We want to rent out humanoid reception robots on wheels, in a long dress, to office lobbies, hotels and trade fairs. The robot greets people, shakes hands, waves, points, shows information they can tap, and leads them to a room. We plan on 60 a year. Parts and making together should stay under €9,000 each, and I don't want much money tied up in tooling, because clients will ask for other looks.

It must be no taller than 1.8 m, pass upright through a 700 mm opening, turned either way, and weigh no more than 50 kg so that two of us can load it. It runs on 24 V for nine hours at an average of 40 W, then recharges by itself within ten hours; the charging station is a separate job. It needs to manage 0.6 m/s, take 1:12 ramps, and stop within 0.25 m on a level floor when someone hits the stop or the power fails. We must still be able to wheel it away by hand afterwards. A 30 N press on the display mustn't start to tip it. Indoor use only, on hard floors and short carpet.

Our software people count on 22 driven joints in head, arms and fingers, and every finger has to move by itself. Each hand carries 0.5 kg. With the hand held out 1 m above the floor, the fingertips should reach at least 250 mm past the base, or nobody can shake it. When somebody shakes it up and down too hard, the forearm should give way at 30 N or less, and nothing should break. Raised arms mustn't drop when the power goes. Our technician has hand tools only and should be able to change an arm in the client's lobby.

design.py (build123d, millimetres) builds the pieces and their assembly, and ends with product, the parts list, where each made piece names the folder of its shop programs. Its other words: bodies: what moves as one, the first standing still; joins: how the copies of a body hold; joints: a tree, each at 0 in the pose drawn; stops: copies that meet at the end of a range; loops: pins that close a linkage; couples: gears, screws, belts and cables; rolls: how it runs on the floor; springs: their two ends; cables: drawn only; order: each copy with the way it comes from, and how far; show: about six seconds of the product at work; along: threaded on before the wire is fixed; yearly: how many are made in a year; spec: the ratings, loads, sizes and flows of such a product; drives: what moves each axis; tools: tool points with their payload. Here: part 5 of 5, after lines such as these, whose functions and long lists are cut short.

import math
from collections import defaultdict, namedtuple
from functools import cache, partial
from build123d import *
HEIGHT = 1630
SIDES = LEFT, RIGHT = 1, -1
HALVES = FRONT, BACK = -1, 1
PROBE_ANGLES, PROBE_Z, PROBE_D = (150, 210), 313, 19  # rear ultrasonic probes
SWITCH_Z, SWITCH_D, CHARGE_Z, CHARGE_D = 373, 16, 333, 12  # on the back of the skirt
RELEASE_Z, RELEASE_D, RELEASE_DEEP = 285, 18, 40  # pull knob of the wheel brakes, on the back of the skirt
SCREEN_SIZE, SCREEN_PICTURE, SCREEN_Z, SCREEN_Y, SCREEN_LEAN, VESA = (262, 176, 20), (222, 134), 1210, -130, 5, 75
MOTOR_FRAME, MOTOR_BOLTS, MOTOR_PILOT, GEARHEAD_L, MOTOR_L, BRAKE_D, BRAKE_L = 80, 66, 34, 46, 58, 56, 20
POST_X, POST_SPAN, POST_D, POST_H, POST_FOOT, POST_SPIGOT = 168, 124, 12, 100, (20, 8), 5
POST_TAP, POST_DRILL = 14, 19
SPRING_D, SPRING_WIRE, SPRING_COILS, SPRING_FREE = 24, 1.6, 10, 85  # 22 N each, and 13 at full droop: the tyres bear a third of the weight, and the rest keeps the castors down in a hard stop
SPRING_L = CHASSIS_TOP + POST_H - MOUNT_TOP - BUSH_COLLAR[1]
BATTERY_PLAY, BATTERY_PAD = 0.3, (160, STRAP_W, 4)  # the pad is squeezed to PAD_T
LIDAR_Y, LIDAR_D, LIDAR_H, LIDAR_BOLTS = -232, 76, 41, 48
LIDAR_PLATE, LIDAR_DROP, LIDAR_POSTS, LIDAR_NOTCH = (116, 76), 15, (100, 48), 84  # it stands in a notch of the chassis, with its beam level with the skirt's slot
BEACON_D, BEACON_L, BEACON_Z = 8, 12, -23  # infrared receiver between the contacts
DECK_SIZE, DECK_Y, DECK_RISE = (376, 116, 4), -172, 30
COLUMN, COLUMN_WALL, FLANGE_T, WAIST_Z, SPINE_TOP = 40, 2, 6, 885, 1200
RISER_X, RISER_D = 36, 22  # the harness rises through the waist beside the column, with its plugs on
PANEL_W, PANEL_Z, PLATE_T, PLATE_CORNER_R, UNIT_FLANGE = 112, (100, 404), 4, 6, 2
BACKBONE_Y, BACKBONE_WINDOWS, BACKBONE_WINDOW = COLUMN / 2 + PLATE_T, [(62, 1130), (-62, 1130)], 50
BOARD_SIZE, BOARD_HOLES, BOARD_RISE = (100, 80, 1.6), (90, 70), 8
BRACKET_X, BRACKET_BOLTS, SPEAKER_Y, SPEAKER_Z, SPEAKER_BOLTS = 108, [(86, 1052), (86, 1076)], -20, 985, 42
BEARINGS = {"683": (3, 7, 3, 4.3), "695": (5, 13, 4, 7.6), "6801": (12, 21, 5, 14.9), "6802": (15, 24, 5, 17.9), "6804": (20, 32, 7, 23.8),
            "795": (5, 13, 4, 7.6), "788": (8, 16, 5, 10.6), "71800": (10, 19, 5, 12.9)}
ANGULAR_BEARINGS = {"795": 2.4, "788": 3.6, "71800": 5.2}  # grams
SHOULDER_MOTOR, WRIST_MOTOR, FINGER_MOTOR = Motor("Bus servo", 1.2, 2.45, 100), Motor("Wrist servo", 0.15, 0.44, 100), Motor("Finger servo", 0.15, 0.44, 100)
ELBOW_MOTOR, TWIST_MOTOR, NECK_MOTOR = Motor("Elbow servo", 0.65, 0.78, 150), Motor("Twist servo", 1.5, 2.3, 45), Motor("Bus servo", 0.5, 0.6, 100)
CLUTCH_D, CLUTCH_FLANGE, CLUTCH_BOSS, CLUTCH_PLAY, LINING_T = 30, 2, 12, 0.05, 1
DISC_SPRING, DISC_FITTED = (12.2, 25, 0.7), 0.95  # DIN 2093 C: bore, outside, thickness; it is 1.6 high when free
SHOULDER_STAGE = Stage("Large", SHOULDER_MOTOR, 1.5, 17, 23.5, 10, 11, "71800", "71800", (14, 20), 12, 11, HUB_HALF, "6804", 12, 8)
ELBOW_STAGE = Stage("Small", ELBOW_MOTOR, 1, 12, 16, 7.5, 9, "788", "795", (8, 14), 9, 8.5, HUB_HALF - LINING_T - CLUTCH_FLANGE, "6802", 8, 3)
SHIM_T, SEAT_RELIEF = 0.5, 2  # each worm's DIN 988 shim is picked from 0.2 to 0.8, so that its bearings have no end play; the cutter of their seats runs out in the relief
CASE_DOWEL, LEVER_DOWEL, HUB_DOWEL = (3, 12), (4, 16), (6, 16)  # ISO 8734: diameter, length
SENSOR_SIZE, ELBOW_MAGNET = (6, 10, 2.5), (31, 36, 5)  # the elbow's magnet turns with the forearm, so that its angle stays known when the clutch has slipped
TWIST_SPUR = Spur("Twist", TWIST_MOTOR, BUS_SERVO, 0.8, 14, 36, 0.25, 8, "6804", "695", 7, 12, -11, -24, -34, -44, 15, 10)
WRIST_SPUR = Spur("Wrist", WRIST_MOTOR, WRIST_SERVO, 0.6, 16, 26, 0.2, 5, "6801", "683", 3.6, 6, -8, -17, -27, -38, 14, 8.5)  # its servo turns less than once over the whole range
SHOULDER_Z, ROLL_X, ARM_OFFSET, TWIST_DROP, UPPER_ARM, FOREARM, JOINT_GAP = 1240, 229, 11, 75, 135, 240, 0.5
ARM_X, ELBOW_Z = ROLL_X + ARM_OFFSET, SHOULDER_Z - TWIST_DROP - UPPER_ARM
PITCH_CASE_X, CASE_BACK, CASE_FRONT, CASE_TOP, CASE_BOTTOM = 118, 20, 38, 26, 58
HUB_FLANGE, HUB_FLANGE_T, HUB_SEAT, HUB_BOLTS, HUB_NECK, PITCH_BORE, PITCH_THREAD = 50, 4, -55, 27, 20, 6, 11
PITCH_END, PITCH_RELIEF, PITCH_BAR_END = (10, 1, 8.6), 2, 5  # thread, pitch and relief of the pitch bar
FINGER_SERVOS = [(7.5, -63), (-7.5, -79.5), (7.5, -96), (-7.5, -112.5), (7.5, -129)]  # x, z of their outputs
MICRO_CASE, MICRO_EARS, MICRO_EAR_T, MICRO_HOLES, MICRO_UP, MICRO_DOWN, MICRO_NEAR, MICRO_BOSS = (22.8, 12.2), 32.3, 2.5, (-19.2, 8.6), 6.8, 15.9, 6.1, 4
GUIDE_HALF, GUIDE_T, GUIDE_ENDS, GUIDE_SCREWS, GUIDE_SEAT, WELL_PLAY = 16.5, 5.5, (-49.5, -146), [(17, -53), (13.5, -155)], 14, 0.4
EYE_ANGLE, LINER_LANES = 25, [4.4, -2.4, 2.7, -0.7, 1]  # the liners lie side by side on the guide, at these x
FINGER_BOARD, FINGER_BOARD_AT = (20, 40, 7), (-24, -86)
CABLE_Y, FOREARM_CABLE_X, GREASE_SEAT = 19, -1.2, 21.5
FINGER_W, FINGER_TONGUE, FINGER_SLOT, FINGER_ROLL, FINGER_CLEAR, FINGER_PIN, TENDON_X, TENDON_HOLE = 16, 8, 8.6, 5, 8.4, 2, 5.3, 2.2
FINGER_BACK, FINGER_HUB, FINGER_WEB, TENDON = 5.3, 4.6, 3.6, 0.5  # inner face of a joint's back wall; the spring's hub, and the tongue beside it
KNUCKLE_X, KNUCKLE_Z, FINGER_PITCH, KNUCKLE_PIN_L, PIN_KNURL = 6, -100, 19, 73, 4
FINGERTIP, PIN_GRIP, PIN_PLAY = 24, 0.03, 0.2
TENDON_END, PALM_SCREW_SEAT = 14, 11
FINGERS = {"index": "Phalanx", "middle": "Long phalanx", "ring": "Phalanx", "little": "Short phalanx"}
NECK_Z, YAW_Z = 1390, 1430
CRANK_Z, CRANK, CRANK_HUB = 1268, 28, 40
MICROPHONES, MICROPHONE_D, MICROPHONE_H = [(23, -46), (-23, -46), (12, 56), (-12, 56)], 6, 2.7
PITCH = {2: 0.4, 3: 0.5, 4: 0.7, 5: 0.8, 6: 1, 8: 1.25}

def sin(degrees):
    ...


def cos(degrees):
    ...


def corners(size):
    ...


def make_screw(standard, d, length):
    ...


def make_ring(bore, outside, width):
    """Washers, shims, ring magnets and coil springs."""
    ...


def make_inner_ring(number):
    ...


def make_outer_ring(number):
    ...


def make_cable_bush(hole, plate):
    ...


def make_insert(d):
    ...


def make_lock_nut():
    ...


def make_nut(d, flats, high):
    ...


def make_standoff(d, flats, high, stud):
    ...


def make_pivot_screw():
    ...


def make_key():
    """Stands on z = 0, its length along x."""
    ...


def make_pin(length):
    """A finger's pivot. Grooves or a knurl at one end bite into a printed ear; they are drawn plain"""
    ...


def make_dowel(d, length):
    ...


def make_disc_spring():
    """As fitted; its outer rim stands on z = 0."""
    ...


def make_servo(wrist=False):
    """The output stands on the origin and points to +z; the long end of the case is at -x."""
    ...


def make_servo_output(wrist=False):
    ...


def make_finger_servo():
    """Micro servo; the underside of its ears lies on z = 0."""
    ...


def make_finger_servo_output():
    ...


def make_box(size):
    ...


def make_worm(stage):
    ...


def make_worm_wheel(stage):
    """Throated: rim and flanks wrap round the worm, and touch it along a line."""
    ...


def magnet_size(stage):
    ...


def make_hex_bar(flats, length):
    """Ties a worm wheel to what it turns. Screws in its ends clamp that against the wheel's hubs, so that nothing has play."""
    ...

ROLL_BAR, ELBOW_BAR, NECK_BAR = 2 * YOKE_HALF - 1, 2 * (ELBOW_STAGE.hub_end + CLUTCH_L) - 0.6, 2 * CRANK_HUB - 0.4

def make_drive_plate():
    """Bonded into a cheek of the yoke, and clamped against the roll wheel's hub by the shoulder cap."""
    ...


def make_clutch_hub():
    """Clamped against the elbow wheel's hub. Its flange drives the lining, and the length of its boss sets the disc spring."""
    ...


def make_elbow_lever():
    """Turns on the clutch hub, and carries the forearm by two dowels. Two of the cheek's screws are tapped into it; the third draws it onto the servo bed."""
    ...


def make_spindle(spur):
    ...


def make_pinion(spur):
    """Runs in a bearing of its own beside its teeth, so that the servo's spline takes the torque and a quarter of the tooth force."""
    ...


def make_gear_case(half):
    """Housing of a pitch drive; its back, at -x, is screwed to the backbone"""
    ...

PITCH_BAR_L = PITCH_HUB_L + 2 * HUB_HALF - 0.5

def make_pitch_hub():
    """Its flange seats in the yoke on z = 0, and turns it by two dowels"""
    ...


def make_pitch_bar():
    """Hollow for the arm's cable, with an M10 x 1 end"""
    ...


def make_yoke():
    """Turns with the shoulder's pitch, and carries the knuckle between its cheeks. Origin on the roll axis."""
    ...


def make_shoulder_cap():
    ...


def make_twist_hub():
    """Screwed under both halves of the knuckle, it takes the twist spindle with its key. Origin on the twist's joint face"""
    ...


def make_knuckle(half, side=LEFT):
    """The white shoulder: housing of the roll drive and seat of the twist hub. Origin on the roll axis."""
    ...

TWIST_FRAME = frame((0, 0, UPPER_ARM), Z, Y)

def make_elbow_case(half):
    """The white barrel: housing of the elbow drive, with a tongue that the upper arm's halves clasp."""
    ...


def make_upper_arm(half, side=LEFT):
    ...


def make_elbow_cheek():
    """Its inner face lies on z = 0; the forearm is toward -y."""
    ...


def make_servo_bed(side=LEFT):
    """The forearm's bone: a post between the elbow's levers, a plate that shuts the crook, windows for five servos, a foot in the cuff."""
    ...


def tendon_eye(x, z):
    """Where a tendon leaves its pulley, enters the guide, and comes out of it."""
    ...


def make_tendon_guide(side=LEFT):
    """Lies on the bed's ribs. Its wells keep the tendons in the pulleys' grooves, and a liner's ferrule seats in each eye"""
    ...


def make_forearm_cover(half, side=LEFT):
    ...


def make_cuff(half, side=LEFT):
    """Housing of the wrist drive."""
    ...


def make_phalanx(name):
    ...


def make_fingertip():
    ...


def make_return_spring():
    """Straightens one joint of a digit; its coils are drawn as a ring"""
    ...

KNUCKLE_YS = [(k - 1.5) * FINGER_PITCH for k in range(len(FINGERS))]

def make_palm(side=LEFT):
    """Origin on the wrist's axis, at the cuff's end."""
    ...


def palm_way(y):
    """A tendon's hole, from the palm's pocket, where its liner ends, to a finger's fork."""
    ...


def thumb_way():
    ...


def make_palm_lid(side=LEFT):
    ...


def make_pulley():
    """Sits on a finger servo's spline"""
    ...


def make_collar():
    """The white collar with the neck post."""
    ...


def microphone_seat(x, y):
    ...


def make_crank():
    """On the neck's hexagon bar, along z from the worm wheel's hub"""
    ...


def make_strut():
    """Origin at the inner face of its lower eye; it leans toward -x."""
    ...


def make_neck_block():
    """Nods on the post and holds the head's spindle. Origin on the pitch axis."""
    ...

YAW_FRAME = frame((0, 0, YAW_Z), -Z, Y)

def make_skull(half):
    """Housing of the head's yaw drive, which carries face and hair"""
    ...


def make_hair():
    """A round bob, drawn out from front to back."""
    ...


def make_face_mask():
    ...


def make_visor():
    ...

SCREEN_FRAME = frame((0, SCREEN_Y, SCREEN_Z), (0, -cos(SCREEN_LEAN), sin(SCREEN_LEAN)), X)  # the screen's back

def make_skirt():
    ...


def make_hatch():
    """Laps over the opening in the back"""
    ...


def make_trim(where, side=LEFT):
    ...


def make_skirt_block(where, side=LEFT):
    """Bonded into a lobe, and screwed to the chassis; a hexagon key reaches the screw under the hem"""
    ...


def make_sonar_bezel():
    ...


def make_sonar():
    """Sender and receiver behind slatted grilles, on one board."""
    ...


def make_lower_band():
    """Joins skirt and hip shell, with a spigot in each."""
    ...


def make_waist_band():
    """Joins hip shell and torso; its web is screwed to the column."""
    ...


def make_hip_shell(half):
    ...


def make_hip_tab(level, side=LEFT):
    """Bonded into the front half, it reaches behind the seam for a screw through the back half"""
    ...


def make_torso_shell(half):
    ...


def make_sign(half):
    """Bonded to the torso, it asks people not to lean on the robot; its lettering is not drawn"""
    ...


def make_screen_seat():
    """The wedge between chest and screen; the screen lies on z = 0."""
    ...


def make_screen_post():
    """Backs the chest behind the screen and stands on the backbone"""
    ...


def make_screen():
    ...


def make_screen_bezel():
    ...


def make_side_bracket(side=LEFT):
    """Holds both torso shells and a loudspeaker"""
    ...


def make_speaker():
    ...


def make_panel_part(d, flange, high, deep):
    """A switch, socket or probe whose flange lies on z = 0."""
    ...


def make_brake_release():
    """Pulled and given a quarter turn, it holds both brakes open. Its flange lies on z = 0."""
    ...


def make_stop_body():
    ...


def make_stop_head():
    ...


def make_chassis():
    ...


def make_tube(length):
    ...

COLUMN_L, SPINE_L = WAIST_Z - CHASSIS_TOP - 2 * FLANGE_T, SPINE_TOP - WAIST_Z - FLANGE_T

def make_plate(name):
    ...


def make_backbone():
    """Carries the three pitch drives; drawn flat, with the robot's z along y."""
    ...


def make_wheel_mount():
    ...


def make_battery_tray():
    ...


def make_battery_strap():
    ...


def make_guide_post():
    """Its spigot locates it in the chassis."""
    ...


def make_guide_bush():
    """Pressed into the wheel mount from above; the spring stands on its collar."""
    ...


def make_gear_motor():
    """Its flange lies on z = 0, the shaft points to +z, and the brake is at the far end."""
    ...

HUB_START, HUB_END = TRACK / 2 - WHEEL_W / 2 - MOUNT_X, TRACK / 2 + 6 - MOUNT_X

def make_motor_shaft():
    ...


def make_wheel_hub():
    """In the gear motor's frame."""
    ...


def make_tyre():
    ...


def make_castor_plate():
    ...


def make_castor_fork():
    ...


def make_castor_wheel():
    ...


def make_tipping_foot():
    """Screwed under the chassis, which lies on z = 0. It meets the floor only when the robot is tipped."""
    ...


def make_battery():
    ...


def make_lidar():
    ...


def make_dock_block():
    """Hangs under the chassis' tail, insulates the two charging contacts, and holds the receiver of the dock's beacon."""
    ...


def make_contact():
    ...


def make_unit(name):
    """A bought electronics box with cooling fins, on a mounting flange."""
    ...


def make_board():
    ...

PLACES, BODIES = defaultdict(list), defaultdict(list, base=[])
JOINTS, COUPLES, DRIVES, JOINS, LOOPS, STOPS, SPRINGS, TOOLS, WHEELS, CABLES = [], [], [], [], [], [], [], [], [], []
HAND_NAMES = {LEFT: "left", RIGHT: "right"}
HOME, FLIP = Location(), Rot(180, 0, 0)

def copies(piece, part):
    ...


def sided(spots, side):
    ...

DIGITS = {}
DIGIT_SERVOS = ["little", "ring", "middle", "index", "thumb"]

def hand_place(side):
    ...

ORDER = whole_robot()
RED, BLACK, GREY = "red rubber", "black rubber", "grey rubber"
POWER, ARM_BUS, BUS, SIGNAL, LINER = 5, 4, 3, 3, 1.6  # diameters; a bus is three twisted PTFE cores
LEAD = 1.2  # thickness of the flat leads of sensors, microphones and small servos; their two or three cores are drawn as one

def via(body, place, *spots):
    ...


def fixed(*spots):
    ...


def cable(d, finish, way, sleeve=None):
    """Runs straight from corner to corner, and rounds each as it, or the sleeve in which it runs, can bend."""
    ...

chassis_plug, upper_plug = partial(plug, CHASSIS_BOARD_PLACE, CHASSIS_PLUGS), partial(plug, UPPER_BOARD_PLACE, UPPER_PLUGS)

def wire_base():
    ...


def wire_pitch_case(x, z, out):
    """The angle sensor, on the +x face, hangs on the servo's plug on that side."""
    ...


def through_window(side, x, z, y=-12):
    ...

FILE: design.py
def wire_torso():
    for side in SIDES:
        who = HAND_NAMES[side]
        for colour, shift in ((RED, 1), (BLACK, -1)):
            x, z = 64 + shift, SPEAKER_Z + 4 * shift
            cable(1.5, colour, upper_plug(f"{who} speaker", 14, shift) + fixed((side * x, 46, z), (side * x, SPEAKER_Y, z), (side * (BRACKET_X - 32), SPEAKER_Y, z)))
        cable(BUS, BLACK, upper_plug(f"{who} pitch") + through_window(side, 72, 1126, -2.5) + wire_pitch_case(side * PITCH_CASE_X, SHOULDER_Z, -side))
    cable(6, GREY, upper_plug("screen", 42) + fixed((50, 72, 1080), (52, 66, 1120), (52, -50, 1120), (0, -66, 1160)) + via("base", SCREEN_FRAME, (0, 0, -60), (0, 0, 4)))
    for k, (x, y) in enumerate(MICROPHONES):
        over = [(x * 1.4, 44, 1240), (x * 1.4, 44, 1302), (x * 1.4, -20, 1302), (x, y, 1302)] if y < 0 else [(x * 2.2, 56, 1200), (x, y, 1290)]
        cable(LEAD, GREY, upper_plug("microphones", 12 + k, 5 * (k - 1.5)) + fixed((math.copysign(28, x), 44, 1090), *over, microphone_seat(x, y)))
    pitch = wire_pitch_case(0, CRANK_Z, RIGHT)
    cable(BUS, BLACK, upper_plug("neck") + through_window(RIGHT, 50, 1124, -30) + fixed((-42, -30, 1170), (-42, -2.5, CRANK_Z - 45)) + pitch[-1:])
    cable(BUS, BLACK, fixed((-10, 1, CRANK_Z - 45), (-36, 0, CRANK_Z - 45), (-32, -28, 1262), (-30, -16, 1302), (0, 0, 1302), (0, 0, NECK_Z - 14))
          + via("neck", HOME, (0, 0, NECK_Z + 26)) + via("head", YAW_FRAME, *twist_way(1)))


def twist_way(way):
    """Out of a twist spindle and round the end of the servo to one of its plugs."""
    return [(0, 0, -37), (-18, 0, -39), (-17, way * 13.2, -70), (-2, way * 12.2, -70)]

def wire_arm(side):
    who = HAND_NAMES[side]

    def limb_way(body, origin, *spots):
        return via(f"{who} {body}", HOME, *[(side * (origin[0] + x), y, origin[1] + z) for x, y, z in spots])

    shoulder, elbow = (ROLL_X, SHOULDER_Z), (ARM_X, ELBOW_Z)
    twist = Pos(side * ARM_X, 0, ELBOW_Z) * TWIST_FRAME
    detour = fixed((40, 58, 1122)) if side == LEFT else []  # round the screen's cable
    cable(ARM_BUS, BLACK, upper_plug(f"{who} arm") + detour + through_window(side, 60, 1142, 0) + fixed((side * 64, 0, 1190), (side * 64, 0, SHOULDER_Z))
          + limb_way("yoke", shoulder, (-52, 0, 0), (-28, 0, 0), (-19, 15.5, 15.5))  # a loop of 145 mm lies in the knuckle's bay; the full roll takes 105
          + limb_way("shoulder", shoulder, (-11, 5.5, 29), (-13.5, -12.5, 24.5), (-29, -12.5, -3), (-18, -12.5, -23), (-14, -12.5, -45), (1.5, -12.2, -45)))
    cable(LEAD, GREY, limb_way("shoulder", shoulder, (-19.5, 21.8, 0), (-26, 21.8, 0), (-26, 13.5, -1), (-16, 13.5, -24), (-13, 12, -42), (1.5, 11, -42)))
    cable(ARM_BUS, BLACK, limb_way("shoulder", shoulder, (1.5, 12.2, -44), (-19, 12.2, -43), (-18, -1, -56.5), (ARM_OFFSET + 2.5, 0, -55.5), (ARM_OFFSET, 0, -80)) + via(f"{who} upper arm", twist, *twist_way(side)))
    cable(LEAD, GREY, via(f"{who} upper arm", twist, (-19.5, 0, -2), (-20.6, 0, -4), (-20.6, 0, -38), (-20.6, -side * 9, -60), (-14, -side * 14, -72), (-2, -side * 10.6, -72)))
    cable(ARM_BUS, BLACK, limb_way("upper arm", elbow, (12.2, -2, 67), (14.5, -18, 66), (-5, -17.5, 43), (-13, -12.2, 42)))
    cable(LEAD, GREY, limb_way("upper arm", elbow, (-17, 17.3, 2.8), (-14, 17.3, 11), (-2, 17.3, 19), (-2, 17, 42), (-12, 10.6, 42)))
    bed = Pos(side * ARM_X, 0, ELBOW_Z)
    board_y, board_z = FINGER_BOARD_AT
    cable(ARM_BUS, BLACK, limb_way("upper arm", elbow, (-12.5, -12.2, 41), (-1.5, -CABLE_Y, 41.5), (-2, -CABLE_Y, 15), (-16, -CABLE_Y, 6))
          + limb_way("forearm", elbow, (-16, -CABLE_Y, -10), (FOREARM_CABLE_X, -CABLE_Y, -22), (FOREARM_CABLE_X, -CABLE_Y, board_z + FINGER_BOARD[1] / 2)))
    lower, pads = f"{who} forearm", board_y + 2.5
    cable(LEAD, GREY, limb_way("forearm", elbow, (0, pads, board_z - FINGER_BOARD[1] / 2), (0, -18, -150), (-7.5, -12.5, -158), (-7.5, -12.5, -176), (-6.6, -3.6, -187)))
    for (finger, (x, z)), knuckle_y in zip(zip(DIGIT_SERVOS, sided(FINGER_SERVOS, side)), [*KNUCKLE_YS[::-1], None]):
        out, level = math.copysign(1, x), min(max(z + 4, board_z - 16), board_z + 16)
        cable(LEAD, GREY, via(lower, bed, (out * FINGER_BOARD[0] / 2, pads, level), (out * 15.5, -17.5, level), (x + out * (MICRO_CASE[1] + LEAD) / 2, -13, z - 15)))
        tendon(side, finger, (x, z), knuckle_y)


def tendon(side, finger, servo, knuckle_y):
    """Nylon-coated steel wire from its pulley to the fingertip, in a PTFE liner from the guide through the wrist to the palm. The return springs keep it taut."""
    # The liner's ferrules and the crimp in the fingertip are not drawn
    who, number = HAND_NAMES[side], DIGIT_SERVOS.index(finger)
    bed, palm, lane, (rim, well, mouth) = Pos(side * ARM_X, 0, ELBOW_Z), hand_place(side), side * LINER_LANES[number], tendon_eye(*servo)
    over, rank = mouth.Y + LINER / 2 + 0.3, side * (sorted(LINER_LANES).index(side * lane) - 2)
    u, v = 1.5 * sin(72 * rank), 1.5 * cos(72 * rank)
    hole = [Vector(side * p.X, p.Y, p.Z) for p in (thumb_way() if knuckle_y is None else palm_way(knuckle_y))]
    lined = via(f"{who} forearm", bed, (mouth.X, over, mouth.Z - 2.4), (lane, over, max(mouth.Z - 14, GUIDE_ENDS[1])), (lane, over, -152),
                (1.7 * rank, 9, -166), (1.7 * rank, 7.6, -201), (u, v, -211))
    lined += via(f"{who} hand", palm, (u, v, -12), (u, v, -44), hole[0] - (hole[1] - hole[0]).normalized() * 8)
    route = via(f"{who} {finger} pulley", bed, rim) + via(f"{who} forearm", bed, well) + lined + via(f"{who} hand", palm, hole[1])
    for body, place, length in DIGITS[f"{who} {finger}"]:
        route += via(body, place, (-TENDON_X, 0, 0.3 - FINGER_CLEAR), (-TENDON_X, 0, -(TENDON_END if length == FINGERTIP else length - FINGER_CLEAR + 0.3)))
    cable(TENDON, "steel", route, LINER)
    cable(LINER, "white plastic", via(f"{who} forearm", bed, mouth) + lined + via(f"{who} hand", palm, hole[0]))


def wire_robot():
    wire_base()
    wire_torso()
    for side in SIDES:
        wire_arm(side)


wire_robot()

# ---------------------------------------------------------------- The pieces as they are made or bought

BLUE, WHITE, PEARL, SILVER, HAND = "#1a129c paint", "#f1eff6 paint", "#dcdbe2 paint", "#d4d7df paint", "#c6c6cc paint"
CASTOR, WHEEL = "swivel castor, top plate 60 x 60, 50 x 20 rubber, 40 kg", "drive wheel 150 x 36, rubber on aluminium, bore 12 with keyway"
GEAR_MOTOR = "brushless gear motor 24 V 60 W, 30:1, 100 rpm, with Hall sensors and a spring-applied 0.1 N m brake with release lever and cable stop"
SERVOS = {name: f"serial bus servo 40 x 20 x 40, 12 V 2.7 A, {stall} N m, {motor.rpm} rpm, multi-turn, 12-bit magnetic encoder"
          for name, motor, stall in (("Bus", SHOULDER_MOTOR, 2.45), ("Elbow", ELBOW_MOTOR, 1.6), ("Twist", TWIST_MOTOR, 4.4))}
WRIST = f"micro bus servo 23 x 12 x 27, 6 V 1.2 A, {WRIST_MOTOR.peak} N m, {WRIST_MOTOR.rpm} rpm, 12-bit magnetic encoder"
MICRO = f"micro bus servo with ears 23 x 12 x 29, 6 V 1.2 A, {FINGER_MOTOR.peak} N m, {FINGER_MOTOR.rpm} rpm, 12-bit magnetic encoder"
SCREEN = "11 inch ten-point touch screen with host computer, camera and amplifier, 12 V 10 W, VESA 75"
STOP, SWITCH = "red mushroom stop button for a 22 mm hole, twist release, 2 NC, 24 V 3 A", "latching push switch 16 mm, 24 V 5 A"
CHEEK_SCREW_SIZES = "Button screw M3x8", "Button screw M3x12"  # bright
SCREW_STANDARDS = {"Cap screw": "ISO4762", "Button screw": "ISO7380", "Countersunk screw": "ISO10642", "Tapping screw": "TAPPING"}


def tap(d, start, end, pitch=None):
    return {"male": False, "d": d, "pitch": pitch or PITCH[d], "from": list(start), "to": list(end)}


def bolt(d, pitch, length):
    return {**tap(d, (0, 0, 0), (0, 0, -length), pitch), "male": True}


def made(material, finish, *threads):
    return {"material": material, "finish": finish, **({"threads": list(threads)} if threads else {})}


def steel():
    return made("mild steel S235", "#2b2d31 paint")


def printed(finish="white plastic"):
    return made("ABS", finish)


def bought(name, material, finish, grams, *threads):
    return {"bought": name, "grams": grams, **made(material, finish, *threads)}


PIECES = {
    "Chassis": steel(),
    "Castor plate": bought(CASTOR, "zinc steel", "zinc steel", 86),
    "Castor fork": bought(CASTOR, "zinc steel", "zinc steel", 93),
    "Castor wheel": bought(CASTOR, "rubber", "black rubber", 33),
    "Tipping foot": made("PA6", "black plastic"),
    "Wheel mount": steel(),
    "Guide post": made("steel C45", "steel", tap(8, (0, 0, -POST_SPIGOT), (0, 0, POST_TAP - POST_SPIGOT)), tap(8, (0, 0, POST_H), (0, 0, POST_H - POST_TAP))),
    "Guide bush": made("phosphor bronze", "bronze"),
    "Wheel spring": made("spring steel", "blackened steel"),
    "Gear motor": bought(GEAR_MOTOR, "aluminium", "dark grey paint", 1950, *[tap(5, (x, y, 0), (x, y, -12)) for x, y in corners((MOTOR_BOLTS, MOTOR_BOLTS))]),
    "Gear motor shaft": bought(GEAR_MOTOR, "steel", "steel", 50, tap(6, (0, 0, HUB_END), (0, 0, HUB_END - 16))),
    "Wheel hub": bought(WHEEL, "aluminium", "aluminium", 280),
    "Tyre": bought(WHEEL, "rubber", "black rubber", 260),
    "Column foot": steel(),
    "Column": steel(),
    "Waist flange": steel(),
    "Power panel": steel(),
    "Converter": bought("DC-DC converter 24 V to 12 V, 40 A, with enable input", "aluminium", "aluminium", 600),
    "Logic converter": bought("DC-DC converter 24 V to 12 V, 5 A, fused input and outputs", "aluminium", "aluminium", 90),
    "Stop relay": bought("power relay 24 V 80 A, 300 A make, silver tin oxide contact, 12 V coil", "PBT", "black plastic", 45),
    "Main fuse": bought("fuse holder with 50 A bolt-down fuse", "PBT", "red plastic", 30),
    "Logic fuse": bought("fuse block with one 5 A blade fuse, 32 V", "PBT", "black plastic", 22),
    "Drive fuses": bought("three-way fuse block with blade fuses of 10, 10 and 1 A, 32 V", "PBT", "black plastic", 30),
    "Charge guard": bought("potted charge inlet module 24 V, with blocking diodes, 5 A blade fuse and charger sense lead", "PBT", "black plastic", 35),
    "Chassis board": made("FR4", "green"),
    "Battery tray": steel(),
    "Battery": bought("24 V 20 Ah lithium polymer pack in a hard case, with 45 A protection board, thermistor, switch input and RS-485 gauge", "ABS", "#2a5db0 plastic", 3350),
    "Battery pad": made("foam", "black foam"),
    "Battery strap": steel(),
    "Lidar": bought("2D lidar 25 m, 5 V 2 W", "PC", "black plastic", 190, *[tap(4, (x, y, 0), (x, y, 8)) for x, y in corners((LIDAR_BOLTS, LIDAR_BOLTS))]),
    "Lidar plate": steel(),
    "Dock block": printed("black plastic"),
    "Dock contact": made("copper", "nickel"),
    "Dock receiver": bought("8 mm infrared beacon receiver with lead, two sectors, 5 V", "PC", "black plastic", 1),
    "Deck": steel(),
    "Computer": bought("fanless navigation computer 12 V 15 W, with Wi-Fi, 4G and Bluetooth", "aluminium", "black paint", 600),
    "Wheel driver": bought("brushless motor driver 24 V 8 A, with fused input, enable input and brake output", "aluminium", "black paint", 180),
    "Skirt": printed(BLUE),
    "Skirt block front left": printed(),
    "Skirt block front right": printed(),
    "Skirt block rear left": printed(),
    "Skirt block rear right": printed(),
    "Trim left": printed(WHITE),
    "Trim right": printed(WHITE),
    "Trim rear": printed(WHITE),
    "Service hatch": printed(BLUE),
    "Sonar bezel": printed(SILVER),
    "Sonar": bought("ultrasonic sender and receiver module 5 V, 1.5 m", "ABS", "#8d9094 plastic", 14),
    "Main switch": bought(SWITCH, "stainless steel", "stainless steel", 16, bolt(SWITCH_D, 1, 14)),
    "Switch nut": bought(SWITCH.replace("switch", "switch's nut"), "brass", "nickel", 3, tap(SWITCH_D, (0, 0, 0), (0, 0, 3), 1)),
    "Charge socket": bought("charge socket GX12, 2 pins, 24 V 5 A", "zinc", "nickel", 9, bolt(CHARGE_D, 1, 12)),
    "Socket nut": bought("panel nut M12x1", "brass", "nickel", 2, tap(CHARGE_D, (0, 0, 0), (0, 0, 3), 1)),
    "Sonar probe": bought("ultrasonic probe 5 V, 1 m, panel mount", "ABS", "black plastic", 10, bolt(PROBE_D, 1, 14)),
    "Probe nut": bought("panel nut M19x1", "PA6", "black plastic", 1, tap(PROBE_D, (0, 0, 0), (0, 0, 3), 1)),
    "Brake release": bought("twist-lock pull control for two Bowden cables, panel mount M18, with a switch, 1 NC, 24 V 1 A", "zinc", "black paint", 75, bolt(RELEASE_D, 1, 14)),
    "Release nut": bought("panel nut M18x1", "brass", "nickel", 7, tap(RELEASE_D, (0, 0, 0), (0, 0, 4), 1)),
    "Lower band": printed(SILVER),
    "Hip shell front": printed(BLUE),
    "Hip shell back": printed(BLUE),
    "Hip tab lower left": printed(),
    "Hip tab lower right": printed(),
    "Hip tab upper left": printed(),
    "Hip tab upper right": printed(),
    "Waist band": printed(WHITE),
    "Spine flange": steel(),
    "Spine": steel(),
    "Backbone": steel(),
    "Side bracket left": printed(),
    "Side bracket right": printed(),
    "Loudspeaker": bought("2 inch voice loudspeaker, square frame, 4 ohm, 5 W", "zinc steel", "black paint", 105),
    "Upper body board": made("FR4", "green"),
    "Torso front": printed(BLUE),
    "Torso back": printed(BLUE),
    "Sign front": printed(),
    "Sign back": printed(),
    "Screen post": printed(),
    "Screen seat": printed("black plastic"),
    "Screen": bought(SCREEN, "aluminium", "#c4c6cc paint", 720, *[tap(4, (x, y, 0), (x, y, 8)) for x, y in corners((VESA, VESA))]),
    "Screen bezel": bought(SCREEN, "glass", "#1c191c paint", 60),
    "Screen glass": bought(SCREEN, "glass", "#b9d6d4 paint", 150),
    "Stop button": bought(STOP, "PA6", "yellow plastic", 40, bolt(22, 1.5, 13)),
    "Stop button head": bought(STOP, "PA6", "red plastic", 14),
    "Stop button nut": bought("panel nut M22x1.5", "PA6", "black plastic", 3, tap(22, (0, 0, 0), (0, 0, 6), 1.5)),
    "Gear case A": printed(),
    "Gear case B": printed(),
    "Bus servo": bought(SERVOS["Bus"], "aluminium and PA6", "black plastic", 66),
    "Bus servo output": bought(SERVOS["Bus"], "steel", "steel", 1.3, tap(3, (0, 0, 5.5), (0, 0, -2))),
    "Elbow servo": bought(SERVOS["Elbow"], "aluminium and PA6", "black plastic", 66),
    "Elbow servo output": bought(SERVOS["Elbow"], "steel", "steel", 1.3, tap(3, (0, 0, 5.5), (0, 0, -2))),
    "Twist servo": bought(SERVOS["Twist"], "aluminium and PA6", "black plastic", 66),
    "Twist servo output": bought(SERVOS["Twist"], "steel", "steel", 1.3, tap(3, (0, 0, 5.5), (0, 0, -2))),
    "Large worm": made("steel C45", "steel"),
    "Large worm wheel": made("phosphor bronze", "bronze"),
    "Large ring magnet": bought("encoder ring magnet 25 x 20 x 2.5", "bonded ferrite", "black ferrite", 2),
    "Small worm": made("steel C45", "steel"),
    "Small worm wheel": made("phosphor bronze", "bronze"),
    "Elbow ring magnet": bought("encoder ring magnet 36 x 31 x 5", "bonded ferrite", "black ferrite", 4.7),
    "Large shim": bought("shim ring 14 x 20 x 0.5, steel, DIN 988", "steel", "steel", 0.63),
    "Small shim": bought("shim ring 8 x 14 x 0.5, steel, DIN 988", "steel", "steel", 0.41),
    "Dowel 3x12": bought("hardened dowel pin 3 m6 x 12, steel, ISO 8734", "steel", "steel", 0.67),
    "Dowel 4x16": bought("hardened dowel pin 4 m6 x 16, steel, ISO 8734", "steel", "steel", 1.58),
    "Dowel 6x16": bought("hardened dowel pin 6 m6 x 16, steel, ISO 8734", "steel", "steel", 3.55),
    "Angle sensor": bought("off-axis magnetic angle sensor module, 12 V serial bus, 12 bit", "FR4", "green", 1),
    "Pitch hub": made("mild steel S235", "zinc steel"),
    "Pitch bar": made("mild steel S235", "zinc steel", {**tap(10, (0, 0, -PITCH_BAR_L - PITCH_RELIEF), (0, 0, -PITCH_BAR_L - PITCH_THREAD), 1), "male": True}),
    "Yoke": printed(PEARL),
    "Shoulder cap": made("aluminium 6061-T6", "#d9d6e6 paint"),
    "Roll bar": made("steel C45", "zinc steel"),
    "Large drive plate": made("mild steel S235", "zinc steel"),
    "Knuckle left front": printed(PEARL),
    "Knuckle left back": printed(PEARL),
    "Knuckle right front": printed(PEARL),
    "Knuckle right back": printed(PEARL),
    "Twist spindle": made("steel C45", "steel"),
    "Twist hub": made("aluminium 6061-T6", "aluminium"),
    "Key": bought("parallel key DIN6885 A 4 x 4 x 10, steel C45", "steel", "steel", 1.15),
    "Twist pinion": made("steel C45", "steel"),
    "Upper arm left front": printed(BLUE),
    "Upper arm left back": printed(BLUE),
    "Upper arm right front": printed(BLUE),
    "Upper arm right back": printed(BLUE),
    "Elbow case front": printed(WHITE),
    "Elbow case back": printed(WHITE),
    "Elbow bar": made("steel C45", "zinc steel"),
    "Clutch hub": made("steel C45", "blackened steel"),
    "Clutch lining": bought("friction disc for a torque limiter, 30 x 12.2 x 1, organic, dry", "phenolic laminate", "#5a4632 plastic", 1),
    "Disc spring": bought("Belleville spring 25 x 12.2 x 0.7 to DIN 2093, 600 N as fitted", "spring steel 51CrV4", "blackened steel", 2.05),
    "Small drive plate": made("mild steel S235", "blackened steel"),
    "Elbow cheek": printed(BLUE),
    "Servo bed left": printed(),
    "Servo bed right": printed(),
    "Finger servo": bought(MICRO, "aluminium and PA6", "black plastic", 20),
    "Finger servo output": bought(MICRO, "steel", "steel", 0.7, tap(2, (0, 0, 13.8), (0, 0, 9.8))),
    "Tendon pulley": made("aluminium 6061-T6", "aluminium"),
    "Tendon guide left": printed(),
    "Tendon guide right": printed(),
    "Finger board": bought("step-down regulator 12 V to 6 V, 8 A, with flying leads", "FR4", "green", 12),
    "Forearm cover left front": printed(BLUE),
    "Forearm cover left back": printed(BLUE),
    "Forearm cover right front": printed(BLUE),
    "Forearm cover right back": printed(BLUE),
    "Cuff left front": printed(BLUE),
    "Cuff left back": printed(BLUE),
    "Cuff right front": printed(BLUE),
    "Cuff right back": printed(BLUE),
    "Wrist servo": bought(WRIST, "aluminium and PA6", "black plastic", 20),
    "Wrist servo output": bought(WRIST, "steel", "steel", 0.8, tap(2, (0, 0, 4.5), (0, 0, -2))),
    "Wrist spindle": made("steel C45", "steel"),
    "Wrist pinion": made("brass C360", "brass"),
    "Palm left": printed(HAND),
    "Palm right": printed(HAND),
    "Palm lid left": printed(HAND),
    "Palm lid right": printed(HAND),
    "Long phalanx": printed(HAND),
    "Phalanx": printed(HAND),
    "Short phalanx": printed(HAND),
    "Fingertip": printed(HAND),
    "Finger spring": {**made("spring steel", "steel"), "flexible": True},
    "Finger pin": bought("grooved pin ISO 8745 2 x 16, half-length taper grooves", "stainless steel", "stainless steel", 0.4),
    "Knuckle pin": made("stainless steel 304", "stainless steel"),
    "Neck bar": made("steel C45", "zinc steel"),
    "Crank": printed(),
    "Strut": printed(WHITE),
    "Collar": printed(WHITE),
    "Microphone": bought("6 mm electret capsule with lead, 3 V, -42 dB", "aluminium", "black paint", 0.2),
    "Neck block": printed(WHITE),
    "Pivot screw": bought("shoulder screw 5 x 10, M4, 12.9", "steel", "steel", 4, bolt(4, 0.7, 7)),
    "Cable bush": bought("nylon push-in cable bush for a 22 mm hole, bore 19", "PA6", "black plastic", 0.9),
    "Window bush": bought("nylon push-in cable bush for a 50 mm hole, bore 47", "PA6", "black plastic", 1.8),
    "Insert M3": {"bought": "INSERT M3x4"},
    "Insert M4": {"bought": "INSERT M4x8"},
    "Lock nut M8": {"bought": "ISO7040 M8"},
    "Skull front": printed(),
    "Skull back": printed(),
    "Face": printed(WHITE),
    "Hair": printed("#f6d878 paint"),
    "Visor": printed("#1a14b4 paint"),
    "Standoff M3x8": bought("brass board pillar M3, 8 high with a 6 mm stud", "brass", "brass", 1.6, bolt(3, 0.5, 6), tap(3, (0, 0, 8), (0, 0, 1.5))),
    "Standoff M4x15": bought("brass board pillar M4, 15 high with a 6 mm stud", "brass", "brass", 5, bolt(4, 0.7, 6), tap(4, (0, 0, 15), (0, 0, 5))),
    "Standoff M4x30": bought("brass board pillar M4, 30 high with a 6 mm stud", "brass", "brass", 10, bolt(4, 0.7, 6), tap(4, (0, 0, 30), (0, 0, 20))),
    "Large washer M5": bought("large or penny washer ISO7093 M5, 15 x 1.2, zinc steel", "zinc steel", "zinc steel", 1.4),
    "Large washer M6": bought("large or penny washer ISO7093 M6, 18 x 1.6, zinc steel", "zinc steel", "zinc steel", 2.8),
    "Large washer M8": bought("large or penny washer M8, 30 x 1.5, zinc steel", "zinc steel", "zinc steel", 7.7),
    "Thick washer M8": bought("heavy washer DIN 6340 M8, 23 x 4, hardened steel", "zinc steel", "zinc steel", 11),
    "Washer M10": {"bought": "ISO7089 M10"},
    "Thin nut M10x1": {"bought": "ISO4035 M10x1"},
}
for name, piece in PIECES.items():
    if "bought" not in piece:
        piece["folder"] = name.lower().replace(" ", "_")
for name in PLACES:
    kind, _, size = name.rpartition(" ")
    if kind in SCREW_STANDARDS:
        PIECES[name] = {"bought": f"{SCREW_STANDARDS[kind]} {size}", **({"finish": "zinc steel"} if name in CHEEK_SCREW_SIZES else {})}
    elif (number := kind.removeprefix("Bearing ")) in ANGULAR_BEARINGS:
        title = "angular contact ball bearing {} x {} x {}, 25 degrees, greased".format(*BEARINGS[number])
        PIECES[name] = bought(title, "steel", "steel", round(ANGULAR_BEARINGS[number] * (0.3 if size == "inner" else 0.7), 1))
    elif number in BEARINGS:
        PIECES[name] = {"bought": kind.upper()}

if __name__ == "__main__":
    assembly = Compound(children=[
        *copies("Chassis", make_chassis()),  # Chassis
        *copies("Castor plate", make_castor_plate()),  # Castor plate
        *copies("Castor fork", make_castor_fork()),  # Castor fork
        *copies("Castor wheel", make_castor_wheel()),  # Castor wheel
        *copies("Tipping foot", make_tipping_foot()),  # Tipping foot
        *copies("Wheel mount", make_wheel_mount()),  # Wheel mount
        *copies("Guide post", make_guide_post()),  # Guide post
        *copies("Guide bush", make_guide_bush()),  # Guide bush
        *copies("Wheel spring", make_ring(SPRING_D - 2 * SPRING_WIRE, SPRING_D, SPRING_L)),  # Wheel spring
        *copies("Gear motor", make_gear_motor()),  # Gear motor
        *copies("Gear motor shaft", make_motor_shaft()),  # Gear motor shaft
        *copies("Wheel hub", make_wheel_hub()),  # Wheel hub
        *copies("Tyre", make_tyre()),  # Tyre
        *copies("Column foot", make_plate("Column foot")),  # Column foot
        *copies("Column", make_tube(COLUMN_L)),  # Column
        *copies("Waist flange", make_plate("Waist flange")),  # Waist flange
        *copies("Power panel", make_plate("Power panel")),  # Power panel
        *copies("Converter", make_unit("Converter")),  # Converter
        *copies("Logic converter", make_unit("Logic converter")),  # Logic converter
        *copies("Stop relay", make_unit("Stop relay")),  # Stop relay
        *copies("Main fuse", make_unit("Main fuse")),  # Main fuse
        *copies("Logic fuse", make_unit("Fuse block")),  # Logic fuse
        *copies("Drive fuses", make_unit("Fuse block")),  # Drive fuses
        *copies("Charge guard", make_unit("Charge guard")),  # Charge guard
        *copies("Chassis board", make_board()),  # Chassis board
        *copies("Battery tray", make_battery_tray()),  # Battery tray
        *copies("Battery", make_battery()),  # Battery
        *copies("Battery pad", make_box(BATTERY_PAD)),  # Battery pad
        *copies("Battery strap", make_battery_strap()),  # Battery strap
        *copies("Lidar", make_lidar()),  # Lidar
        *copies("Lidar plate", make_plate("Lidar plate")),  # Lidar plate
        *copies("Dock block", make_dock_block()),  # Dock block
        *copies("Dock contact", make_contact()),  # Dock contact
        *copies("Dock receiver", make_ring(1, BEACON_D, BEACON_L)),  # Dock receiver
        *copies("Deck", make_plate("Deck")),  # Deck
        *copies("Computer", make_unit("Computer")),  # Computer
        *copies("Wheel driver", make_unit("Wheel driver")),  # Wheel driver
        *copies("Skirt", make_skirt()),  # Skirt
        *copies("Skirt block front left", make_skirt_block("front")),  # Skirt block front left
        *copies("Skirt block front right", make_skirt_block("front", RIGHT)),  # Skirt block front right
        *copies("Skirt block rear left", make_skirt_block("rear")),  # Skirt block rear left
        *copies("Skirt block rear right", make_skirt_block("rear", RIGHT)),  # Skirt block rear right
        *copies("Trim left", make_trim("front")),  # Trim left
        *copies("Trim right", make_trim("front", RIGHT)),  # Trim right
        *copies("Trim rear", make_trim("rear")),  # Trim rear
        *copies("Service hatch", make_hatch()),  # Service hatch
        *copies("Sonar bezel", make_sonar_bezel()),  # Sonar bezel
        *copies("Sonar", make_sonar()),  # Sonar
        *copies("Main switch", make_panel_part(SWITCH_D, 19, 3, 25)),  # Main switch
        *copies("Switch nut", make_nut(SWITCH_D, 19, 3)),  # Switch nut
        *copies("Charge socket", make_panel_part(CHARGE_D, 15, 3, 20)),  # Charge socket
        *copies("Socket nut", make_nut(CHARGE_D, 15, 3)),  # Socket nut
        *copies("Sonar probe", make_panel_part(PROBE_D, 23, 3, 20)),  # Sonar probe
        *copies("Probe nut", make_nut(PROBE_D, 22, 3)),  # Probe nut
        *copies("Brake release", make_brake_release()),  # Brake release
        *copies("Release nut", make_nut(RELEASE_D, 24, 4)),  # Release nut
        *copies("Lower band", make_lower_band()),  # Lower band
        *copies("Hip shell front", make_hip_shell(FRONT)),  # Hip shell front
        *copies("Hip shell back", make_hip_shell(BACK)),  # Hip shell back
        *copies("Hip tab lower left", make_hip_tab("lower")),  # Hip tab lower left
        *copies("Hip tab lower right", make_hip_tab("lower", RIGHT)),  # Hip tab lower right
        *copies("Hip tab upper left", make_hip_tab("upper")),  # Hip tab upper left
        *copies("Hip tab upper right", make_hip_tab("upper", RIGHT)),  # Hip tab upper right
        *copies("Waist band", make_waist_band()),  # Waist band
        *copies("Spine flange", make_plate("Spine flange")),  # Spine flange
        *copies("Spine", make_tube(SPINE_L)),  # Spine
        *copies("Backbone", make_backbone()),  # Backbone
        *copies("Side bracket left", make_side_bracket()),  # Side bracket left
        *copies("Side bracket right", make_side_bracket(RIGHT)),  # Side bracket right
        *copies("Loudspeaker", make_speaker()),  # Loudspeaker
        *copies("Upper body board", make_board()),  # Upper body board
        *copies("Torso front", make_torso_shell(FRONT)),  # Torso front
        *copies("Torso back", make_torso_shell(BACK)),  # Torso back
        *copies("Sign front", make_sign(FRONT)),  # Sign front
        *copies("Sign back", make_sign(BACK)),  # Sign back
        *copies("Screen post", make_screen_post()),  # Screen post
        *copies("Screen seat", make_screen_seat()),  # Screen seat
        *copies("Screen", make_screen()),  # Screen
        *copies("Screen bezel", make_screen_bezel()),  # Screen bezel
        *copies("Screen glass", make_box((*SCREEN_PICTURE, 2))),  # Screen glass
        *copies("Stop button", make_stop_body()),  # Stop button
        *copies("Stop button head", make_stop_head()),  # Stop button head
        *copies("Stop button nut", make_nut(22, 26, 6)),  # Stop button nut
        *copies("Gear case A", make_gear_case(FRONT)),  # Gear case A
        *copies("Gear case B", make_gear_case(BACK)),  # Gear case B
        *copies("Bus servo", make_servo()),  # Bus servo
        *copies("Bus servo output", make_servo_output()),  # Bus servo output
        *copies("Elbow servo", make_servo()),  # Elbow servo
        *copies("Elbow servo output", make_servo_output()),  # Elbow servo output
        *copies("Twist servo", make_servo()),  # Twist servo
        *copies("Twist servo output", make_servo_output()),  # Twist servo output
        *copies("Large worm", make_worm(SHOULDER_STAGE)),  # Large worm
        *copies("Large worm wheel", make_worm_wheel(SHOULDER_STAGE)),  # Large worm wheel
        *copies("Large ring magnet", make_ring(*magnet_size(SHOULDER_STAGE))),  # Large ring magnet
        *copies("Small worm", make_worm(ELBOW_STAGE)),  # Small worm
        *copies("Small worm wheel", make_worm_wheel(ELBOW_STAGE)),  # Small worm wheel
        *copies("Elbow ring magnet", make_ring(*ELBOW_MAGNET)),  # Elbow ring magnet
        *copies("Large shim", make_ring(*SHOULDER_STAGE.shim, SHIM_T)),  # Large shim
        *copies("Small shim", make_ring(*ELBOW_STAGE.shim, SHIM_T)),  # Small shim
        *copies("Dowel 3x12", make_dowel(*CASE_DOWEL)),  # Dowel 3x12
        *copies("Dowel 4x16", make_dowel(*LEVER_DOWEL)),  # Dowel 4x16
        *copies("Dowel 6x16", make_dowel(*HUB_DOWEL)),  # Dowel 6x16
        *copies("Angle sensor", make_box(SENSOR_SIZE)),  # Angle sensor
        *copies("Pitch hub", make_pitch_hub()),  # Pitch hub
        *copies("Pitch bar", make_pitch_bar()),  # Pitch bar
        *copies("Yoke", make_yoke()),  # Yoke
        *copies("Shoulder cap", make_shoulder_cap()),  # Shoulder cap
        *copies("Roll bar", make_hex_bar(SHOULDER_STAGE.hexagon, ROLL_BAR)),  # Roll bar
        *copies("Large drive plate", make_drive_plate()),  # Large drive plate
        *copies("Knuckle left front", make_knuckle(FRONT)),  # Knuckle left front
        *copies("Knuckle left back", make_knuckle(BACK)),  # Knuckle left back
        *copies("Knuckle right front", make_knuckle(FRONT, RIGHT)),  # Knuckle right front
        *copies("Knuckle right back", make_knuckle(BACK, RIGHT)),  # Knuckle right back
        *copies("Twist spindle", make_spindle(TWIST_SPUR)),  # Twist spindle
        *copies("Twist hub", make_twist_hub()),  # Twist hub
        *copies("Key", make_key()),  # Key
        *copies("Twist pinion", make_pinion(TWIST_SPUR)),  # Twist pinion
        *copies("Upper arm left front", make_upper_arm(FRONT)),  # Upper arm left front
        *copies("Upper arm left back", make_upper_arm(BACK)),  # Upper arm left back
        *copies("Upper arm right front", make_upper_arm(FRONT, RIGHT)),  # Upper arm right front
        *copies("Upper arm right back", make_upper_arm(BACK, RIGHT)),  # Upper arm right back
        *copies("Elbow case front", make_elbow_case(FRONT)),  # Elbow case front
        *copies("Elbow case back", make_elbow_case(BACK)),  # Elbow case back
        *copies("Elbow bar", make_hex_bar(ELBOW_STAGE.hexagon, ELBOW_BAR)),  # Elbow bar
        *copies("Clutch hub", make_clutch_hub()),  # Clutch hub
        *copies("Clutch lining", make_ring(DISC_SPRING[0], CLUTCH_D, LINING_T)),  # Clutch lining
        *copies("Disc spring", make_disc_spring()),  # Disc spring
        *copies("Small drive plate", make_elbow_lever()),  # Small drive plate
        *copies("Elbow cheek", make_elbow_cheek()),  # Elbow cheek
        *copies("Servo bed left", make_servo_bed()),  # Servo bed left
        *copies("Servo bed right", make_servo_bed(RIGHT)),  # Servo bed right
        *copies("Finger servo", make_finger_servo()),  # Finger servo
        *copies("Finger servo output", make_finger_servo_output()),  # Finger servo output
        *copies("Tendon pulley", make_pulley()),  # Tendon pulley
        *copies("Tendon guide left", make_tendon_guide()),  # Tendon guide left
        *copies("Tendon guide right", make_tendon_guide(RIGHT)),  # Tendon guide right
        *copies("Finger board", make_box(FINGER_BOARD)),  # Finger board
        *copies("Forearm cover left front", make_forearm_cover(FRONT)),  # Forearm cover left front
        *copies("Forearm cover left back", make_forearm_cover(BACK)),  # Forearm cover left back
        *copies("Forearm cover right front", make_forearm_cover(FRONT, RIGHT)),  # Forearm cover right front
        *copies("Forearm cover right back", make_forearm_cover(BACK, RIGHT)),  # Forearm cover right back
        *copies("Cuff left front", make_cuff(FRONT)),  # Cuff left front
        *copies("Cuff left back", make_cuff(BACK)),  # Cuff left back
        *copies("Cuff right front", make_cuff(FRONT, RIGHT)),  # Cuff right front
        *copies("Cuff right back", make_cuff(BACK, RIGHT)),  # Cuff right back
        *copies("Wrist servo", make_servo(True)),  # Wrist servo
        *copies("Wrist servo output", make_servo_output(True)),  # Wrist servo output

        *copies("Wrist spindle", make_spindle(WRIST_SPUR)),  # Wrist spindle
        *copies("Wrist pinion", make_pinion(WRIST_SPUR)),  # Wrist pinion
        *copies("Palm left", make_palm()),  # Palm left
        *copies("Palm right", make_palm(RIGHT)),  # Palm right
        *copies("Palm lid left", make_palm_lid()),  # Palm lid left
        *copies("Palm lid right", make_palm_lid(RIGHT)),  # Palm lid right
        *copies("Long phalanx", make_phalanx("Long phalanx")),  # Long phalanx
        *copies("Phalanx", make_phalanx("Phalanx")),  # Phalanx
        *copies("Short phalanx", make_phalanx("Short phalanx")),  # Short phalanx
        *copies("Fingertip", make_fingertip()),  # Fingertip
        *copies("Finger spring", make_return_spring()),  # Finger spring
        *copies("Finger pin", make_pin(FINGER_W)),  # Finger pin
        *copies("Knuckle pin", make_pin(KNUCKLE_PIN_L)),  # Knuckle pin
        *copies("Neck bar", make_hex_bar(SHOULDER_STAGE.hexagon, NECK_BAR)),  # Neck bar
        *copies("Crank", make_crank()),  # Crank
        *copies("Strut", make_strut()),  # Strut
        *copies("Collar", make_collar()),  # Collar
        *copies("Microphone", make_ring(1, MICROPHONE_D, MICROPHONE_H)),  # Microphone
        *copies("Neck block", make_neck_block()),  # Neck block
        *copies("Pivot screw", make_pivot_screw()),  # Pivot screw
        *copies("Cable bush", make_cable_bush(RISER_D, FLANGE_T)),  # Cable bush
        *copies("Window bush", make_cable_bush(BACKBONE_WINDOW, PLATE_T)),  # Window bush
        *copies("Insert M3", make_insert(3)),  # Insert M3
        *copies("Insert M4", make_insert(4)),  # Insert M4
        *copies("Lock nut M8", make_lock_nut()),  # Lock nut M8
        *copies("Skull front", make_skull(FRONT)),  # Skull front
        *copies("Skull back", make_skull(BACK)),  # Skull back
        *copies("Face", make_face_mask()),  # Face
        *copies("Hair", make_hair()),  # Hair
        *copies("Visor", make_visor()),  # Visor
        *copies("Standoff M3x8", make_standoff(3, 5.5, BOARD_RISE, 6)),  # Standoff M3x8
        *copies("Standoff M4x15", make_standoff(4, 7, LIDAR_DROP, 6)),  # Standoff M4x15
        *copies("Standoff M4x30", make_standoff(4, 7, DECK_RISE, 6)),  # Standoff M4x30
        *copies("Large washer M5", make_ring(5.3, 15, 1.2)),  # Large washer M5
        *copies("Large washer M6", make_ring(6.4, 18, 1.6)),  # Large washer M6
        *copies("Large washer M8", make_ring(8.4, 30, 1.5)),  # Large washer M8
        *copies("Thick washer M8", make_ring(8.4, 23, 4)),  # Thick washer M8
        *copies("Washer M10", make_ring(10.5, 20, 2)),  # Washer M10
        *copies("Thin nut M10x1", make_nut(10, 16, 5)),  # Thin nut M10x1
        *copies("Bearing 6801 inner", make_inner_ring("6801")),  # Bearing 6801 inner
        *copies("Bearing 6801 outer", make_outer_ring("6801")),  # Bearing 6801 outer
        *copies("Bearing 6802 inner", make_inner_ring("6802")),  # Bearing 6802 inner
        *copies("Bearing 6802 outer", make_outer_ring("6802")),  # Bearing 6802 outer
        *copies("Bearing 6804 inner", make_inner_ring("6804")),  # Bearing 6804 inner
        *copies("Bearing 6804 outer", make_outer_ring("6804")),  # Bearing 6804 outer
        *copies("Bearing 695 inner", make_inner_ring("695")),  # Bearing 695 inner
        *copies("Bearing 695 outer", make_outer_ring("695")),  # Bearing 695 outer
        *copies("Bearing 683 inner", make_inner_ring("683")),  # Bearing 683 inner
        *copies("Bearing 683 outer", make_outer_ring("683")),  # Bearing 683 outer
        *copies("Bearing 71800 inner", make_inner_ring("71800")),  # Bearing 71800 inner
        *copies("Bearing 71800 outer", make_outer_ring("71800")),  # Bearing 71800 outer
        *copies("Bearing 788 inner", make_inner_ring("788")),  # Bearing 788 inner
        *copies("Bearing 788 outer", make_outer_ring("788")),  # Bearing 788 outer
        *copies("Bearing 795 inner", make_inner_ring("795")),  # Bearing 795 inner
        *copies("Bearing 795 outer", make_outer_ring("795")),  # Bearing 795 outer
        *copies("Button screw M3x12", make_screw("ISO7380", 3, 12)),  # Button screw M3x12
        *copies("Button screw M3x6", make_screw("ISO7380", 3, 6)),  # Button screw M3x6
        *copies("Button screw M3x8", make_screw("ISO7380", 3, 8)),  # Button screw M3x8
        *copies("Button screw M4x10", make_screw("ISO7380", 4, 10)),  # Button screw M4x10
        *copies("Button screw M4x12", make_screw("ISO7380", 4, 12)),  # Button screw M4x12
        *copies("Button screw M4x6", make_screw("ISO7380", 4, 6)),  # Button screw M4x6
        *copies("Button screw M5x10", make_screw("ISO7380", 5, 10)),  # Button screw M5x10
        *copies("Button screw M5x12", make_screw("ISO7380", 5, 12)),  # Button screw M5x12
        *copies("Button screw M6x10", make_screw("ISO7380", 6, 10)),  # Button screw M6x10
        *copies("Button screw M6x12", make_screw("ISO7380", 6, 12)),  # Button screw M6x12
        *copies("Button screw M6x8", make_screw("ISO7380", 6, 8)),  # Button screw M6x8
        *copies("Button screw M8x12", make_screw("ISO7380", 8, 12)),  # Button screw M8x12
        *copies("Button screw M8x16", make_screw("ISO7380", 8, 16)),  # Button screw M8x16
        *copies("Button screw M8x25", make_screw("ISO7380", 8, 25)),  # Button screw M8x25
        *copies("Cap screw M2x6", make_screw("ISO4762", 2, 6)),  # Cap screw M2x6
        *copies("Cap screw M4x12", make_screw("ISO4762", 4, 12)),  # Cap screw M4x12
        *copies("Cap screw M4x16", make_screw("ISO4762", 4, 16)),  # Cap screw M4x16
        *copies("Cap screw M4x35", make_screw("ISO4762", 4, 35)),  # Cap screw M4x35
        *copies("Countersunk screw M4x10", make_screw("ISO10642", 4, 10)),  # Countersunk screw M4x10
        *copies("Countersunk screw M4x12", make_screw("ISO10642", 4, 12)),  # Countersunk screw M4x12
        *copies("Countersunk screw M5x12", make_screw("ISO10642", 5, 12)),  # Countersunk screw M5x12
        *copies("Tapping screw 2.9x13", make_screw("TAPPING", 2.9, 13)),  # Tapping screw 2.9x13
        *copies("Tapping screw 2.9x16", make_screw("TAPPING", 2.9, 16)),  # Tapping screw 2.9x16
        *copies("Tapping screw 2.9x19", make_screw("TAPPING", 2.9, 19)),  # Tapping screw 2.9x19
        *copies("Tapping screw 2.9x25", make_screw("TAPPING", 2.9, 25)),  # Tapping screw 2.9x25
        *copies("Tapping screw 2.9x9.5", make_screw("TAPPING", 2.9, 9.5)),  # Tapping screw 2.9x9.5
        *copies("Tapping screw 2x4", make_screw("TAPPING", 2, 4)),  # Tapping screw 2x4
        *copies("Tapping screw 2x8", make_screw("TAPPING", 2, 8)),  # Tapping screw 2x8
        *copies("Tapping screw 3.5x13", make_screw("TAPPING", 3.5, 13)),  # Tapping screw 3.5x13
        *copies("Tapping screw 3.5x16", make_screw("TAPPING", 3.5, 16)),  # Tapping screw 3.5x16
        *copies("Tapping screw 4.2x16", make_screw("TAPPING", 4.2, 16)),  # Tapping screw 4.2x16
    ])


def pose(seconds, **joints):
    return {"move": {name.replace("_", " "): value for name, value in joints.items()}, "seconds": seconds}


def grip(who, curl):
    return {f"{who}_{finger}": curl * share for finger, share in zip([*FINGERS, "thumb"], (0.5, 0.8, 0.9, 1, 0.15))}


product = {
    "name": "Humanoid reception robot",
    "yearly": 60,
    "pieces": PIECES,
    "bodies": dict(BODIES),
    "joins": JOINS,
    "joints": JOINTS,
    "stops": STOPS,
    "loops": LOOPS,
    "couples": COUPLES,
    "springs": SPRINGS,
    "drives": DRIVES,
    "tools": TOOLS,
    "rolls": {"along": [0, -1, 0], "wheels": WHEELS},
    # Rails
    #   24 V battery rail: 20 Ah pack with its 45 A protection board, through the 50 A main fuse, 6 mm2; 38 A with every motor at its peak.
    #     The main switch lies on the protection board's switch input, so that it parts the whole pack from the robot.
    #   Charging, 2.5 A: socket and dock contacts lead to the charge guard, whose diodes leave them dead to the touch, and through its 5 A fuse to the pack.
    #   24 V drive rail: from the stop relay's 80 A contact, in 6 mm2, to the servo converter and the drive fuses: 10 A for each wheel driver (8 A, 1.5 mm2), 1 A for the chassis board's sense lead.
    #   12 V servo rail: upper converter, 40 A, up the left riser (2 x 4 mm2) to the upper body board, which fuses five buses: arms 12.1 A each, neck 5.4 A, shoulder pitch 2.7 A each; 35 A in all.
    #   12 V logic rail: from the main fuse in 6 mm2 to the 5 A logic fuse, and in 1 mm2 to the lower converter, 5 A: computer, chassis board, and up the right riser the upper body board's controller and the screen.
    #   5 V: a regulator on each board (controllers, sonar, probes, dock receiver), and the computer's USB (lidar). 6 V: each finger board, 8 A, for six servos of 1.2 A.
    # Drives and inputs
    #   Wheel motors: a brushless driver each, by a cable of three phases, Hall sensors and brake coil; speed, direction, brake and enable come from the chassis board.
    #   Shoulder pitch servos (2.7 A): a bus each from the upper body board. Neck pitch and yaw servos: the neck bus, through the post and the head's spindle.
    #   Roll, twist and elbow servos and the finger board: the arm bus (2 x 1 mm2 and data all the way behind its 15 A fuse, spliced at each plug), through pitch bar, knuckle,
    #     twist spindle and elbow. Its contacts pass the pitch bar's bore before they are clicked into their housings.
    #   Wrist and finger servos: a three-core lead each from the finger board. Each finger has one tendon, and springs open it.
    #   Encoders: one in each servo. Nine angle sensors, behind the worm stages and on the arm twists, hang on their servo's plug, each behind a 0.2 A resettable fuse in its splice;
    #     the other servos turn less than once over their range.
    #   Brakes: each wheel motor's brake is held open by its driver, and springs shut when the drive rail drops: 80 N at the tyres, 0.15 m from the 0.7 m/s to which the drivers are set.
    #     The knob on the skirt's back pulls both brakes open by Bowden cables, so that a dead robot can be wheeled; its switch lies in the enable line, so that nothing drives meanwhile.
    #     The worms of shoulders, elbows and neck pitch lock themselves. The elbows' clutches give way to 20 N at the hand; elbows, twists, wrists and neck yaw can be pushed as far as their hard stops.
    #   Sonar, probes and dock receiver: chassis board. Lidar: computer. Microphones and loudspeakers: through the upper body board to the screen's host and amplifier.
    #   Battery: its gauge reports charge, current and temperature on the RS-485 link. The chassis board senses a charger at the guard, and keeps the wheels braked while the socket is live.
    #   Stop button: one closed contact lies in the stop relay's coil circuit, and the other in the enable line of the wheel drivers and the servo converter; the computers stay on.
    #     The chassis board reads the drive rail behind the relay, and enables nothing while a contact is welded.
    #   Plugs, splices with their fuses, and the cores within a cable are not drawn
    "cables": CABLES,
    "order": ORDER,
    "show": [
        pose(1.2, roll=300, neck_pitch=12, left_twist=90, right_twist=90),
        pose(1.2, neck_pitch=-8, neck_yaw=25, left_shoulder_pitch=85, left_shoulder_roll=35, left_elbow=85, left_wrist=-110),
        pose(0.6, left_twist=130),
        pose(0.6, left_twist=70),
        pose(1.2, neck_pitch=8, neck_yaw=-15, left_shoulder_pitch=0, left_shoulder_roll=0, left_twist=90, left_elbow=20, left_wrist=-110,
             right_shoulder_pitch=30, right_elbow=55, right_wrist=-90),
        pose(0.6, right_elbow=70, **grip("right", 55)),
        pose(0.6, right_elbow=50),
        pose(1.2, neck_pitch=0, neck_yaw=-50, right_shoulder_pitch=15, right_shoulder_roll=60, right_twist=130, right_elbow=30, right_wrist=0, **grip("right", 0), **grip("left", 50)),
    ],
    "spec": {"size": [None, None, HEIGHT], "grams": 48000, "volts": 24, "watts": 40, "run_hours": 9},
}
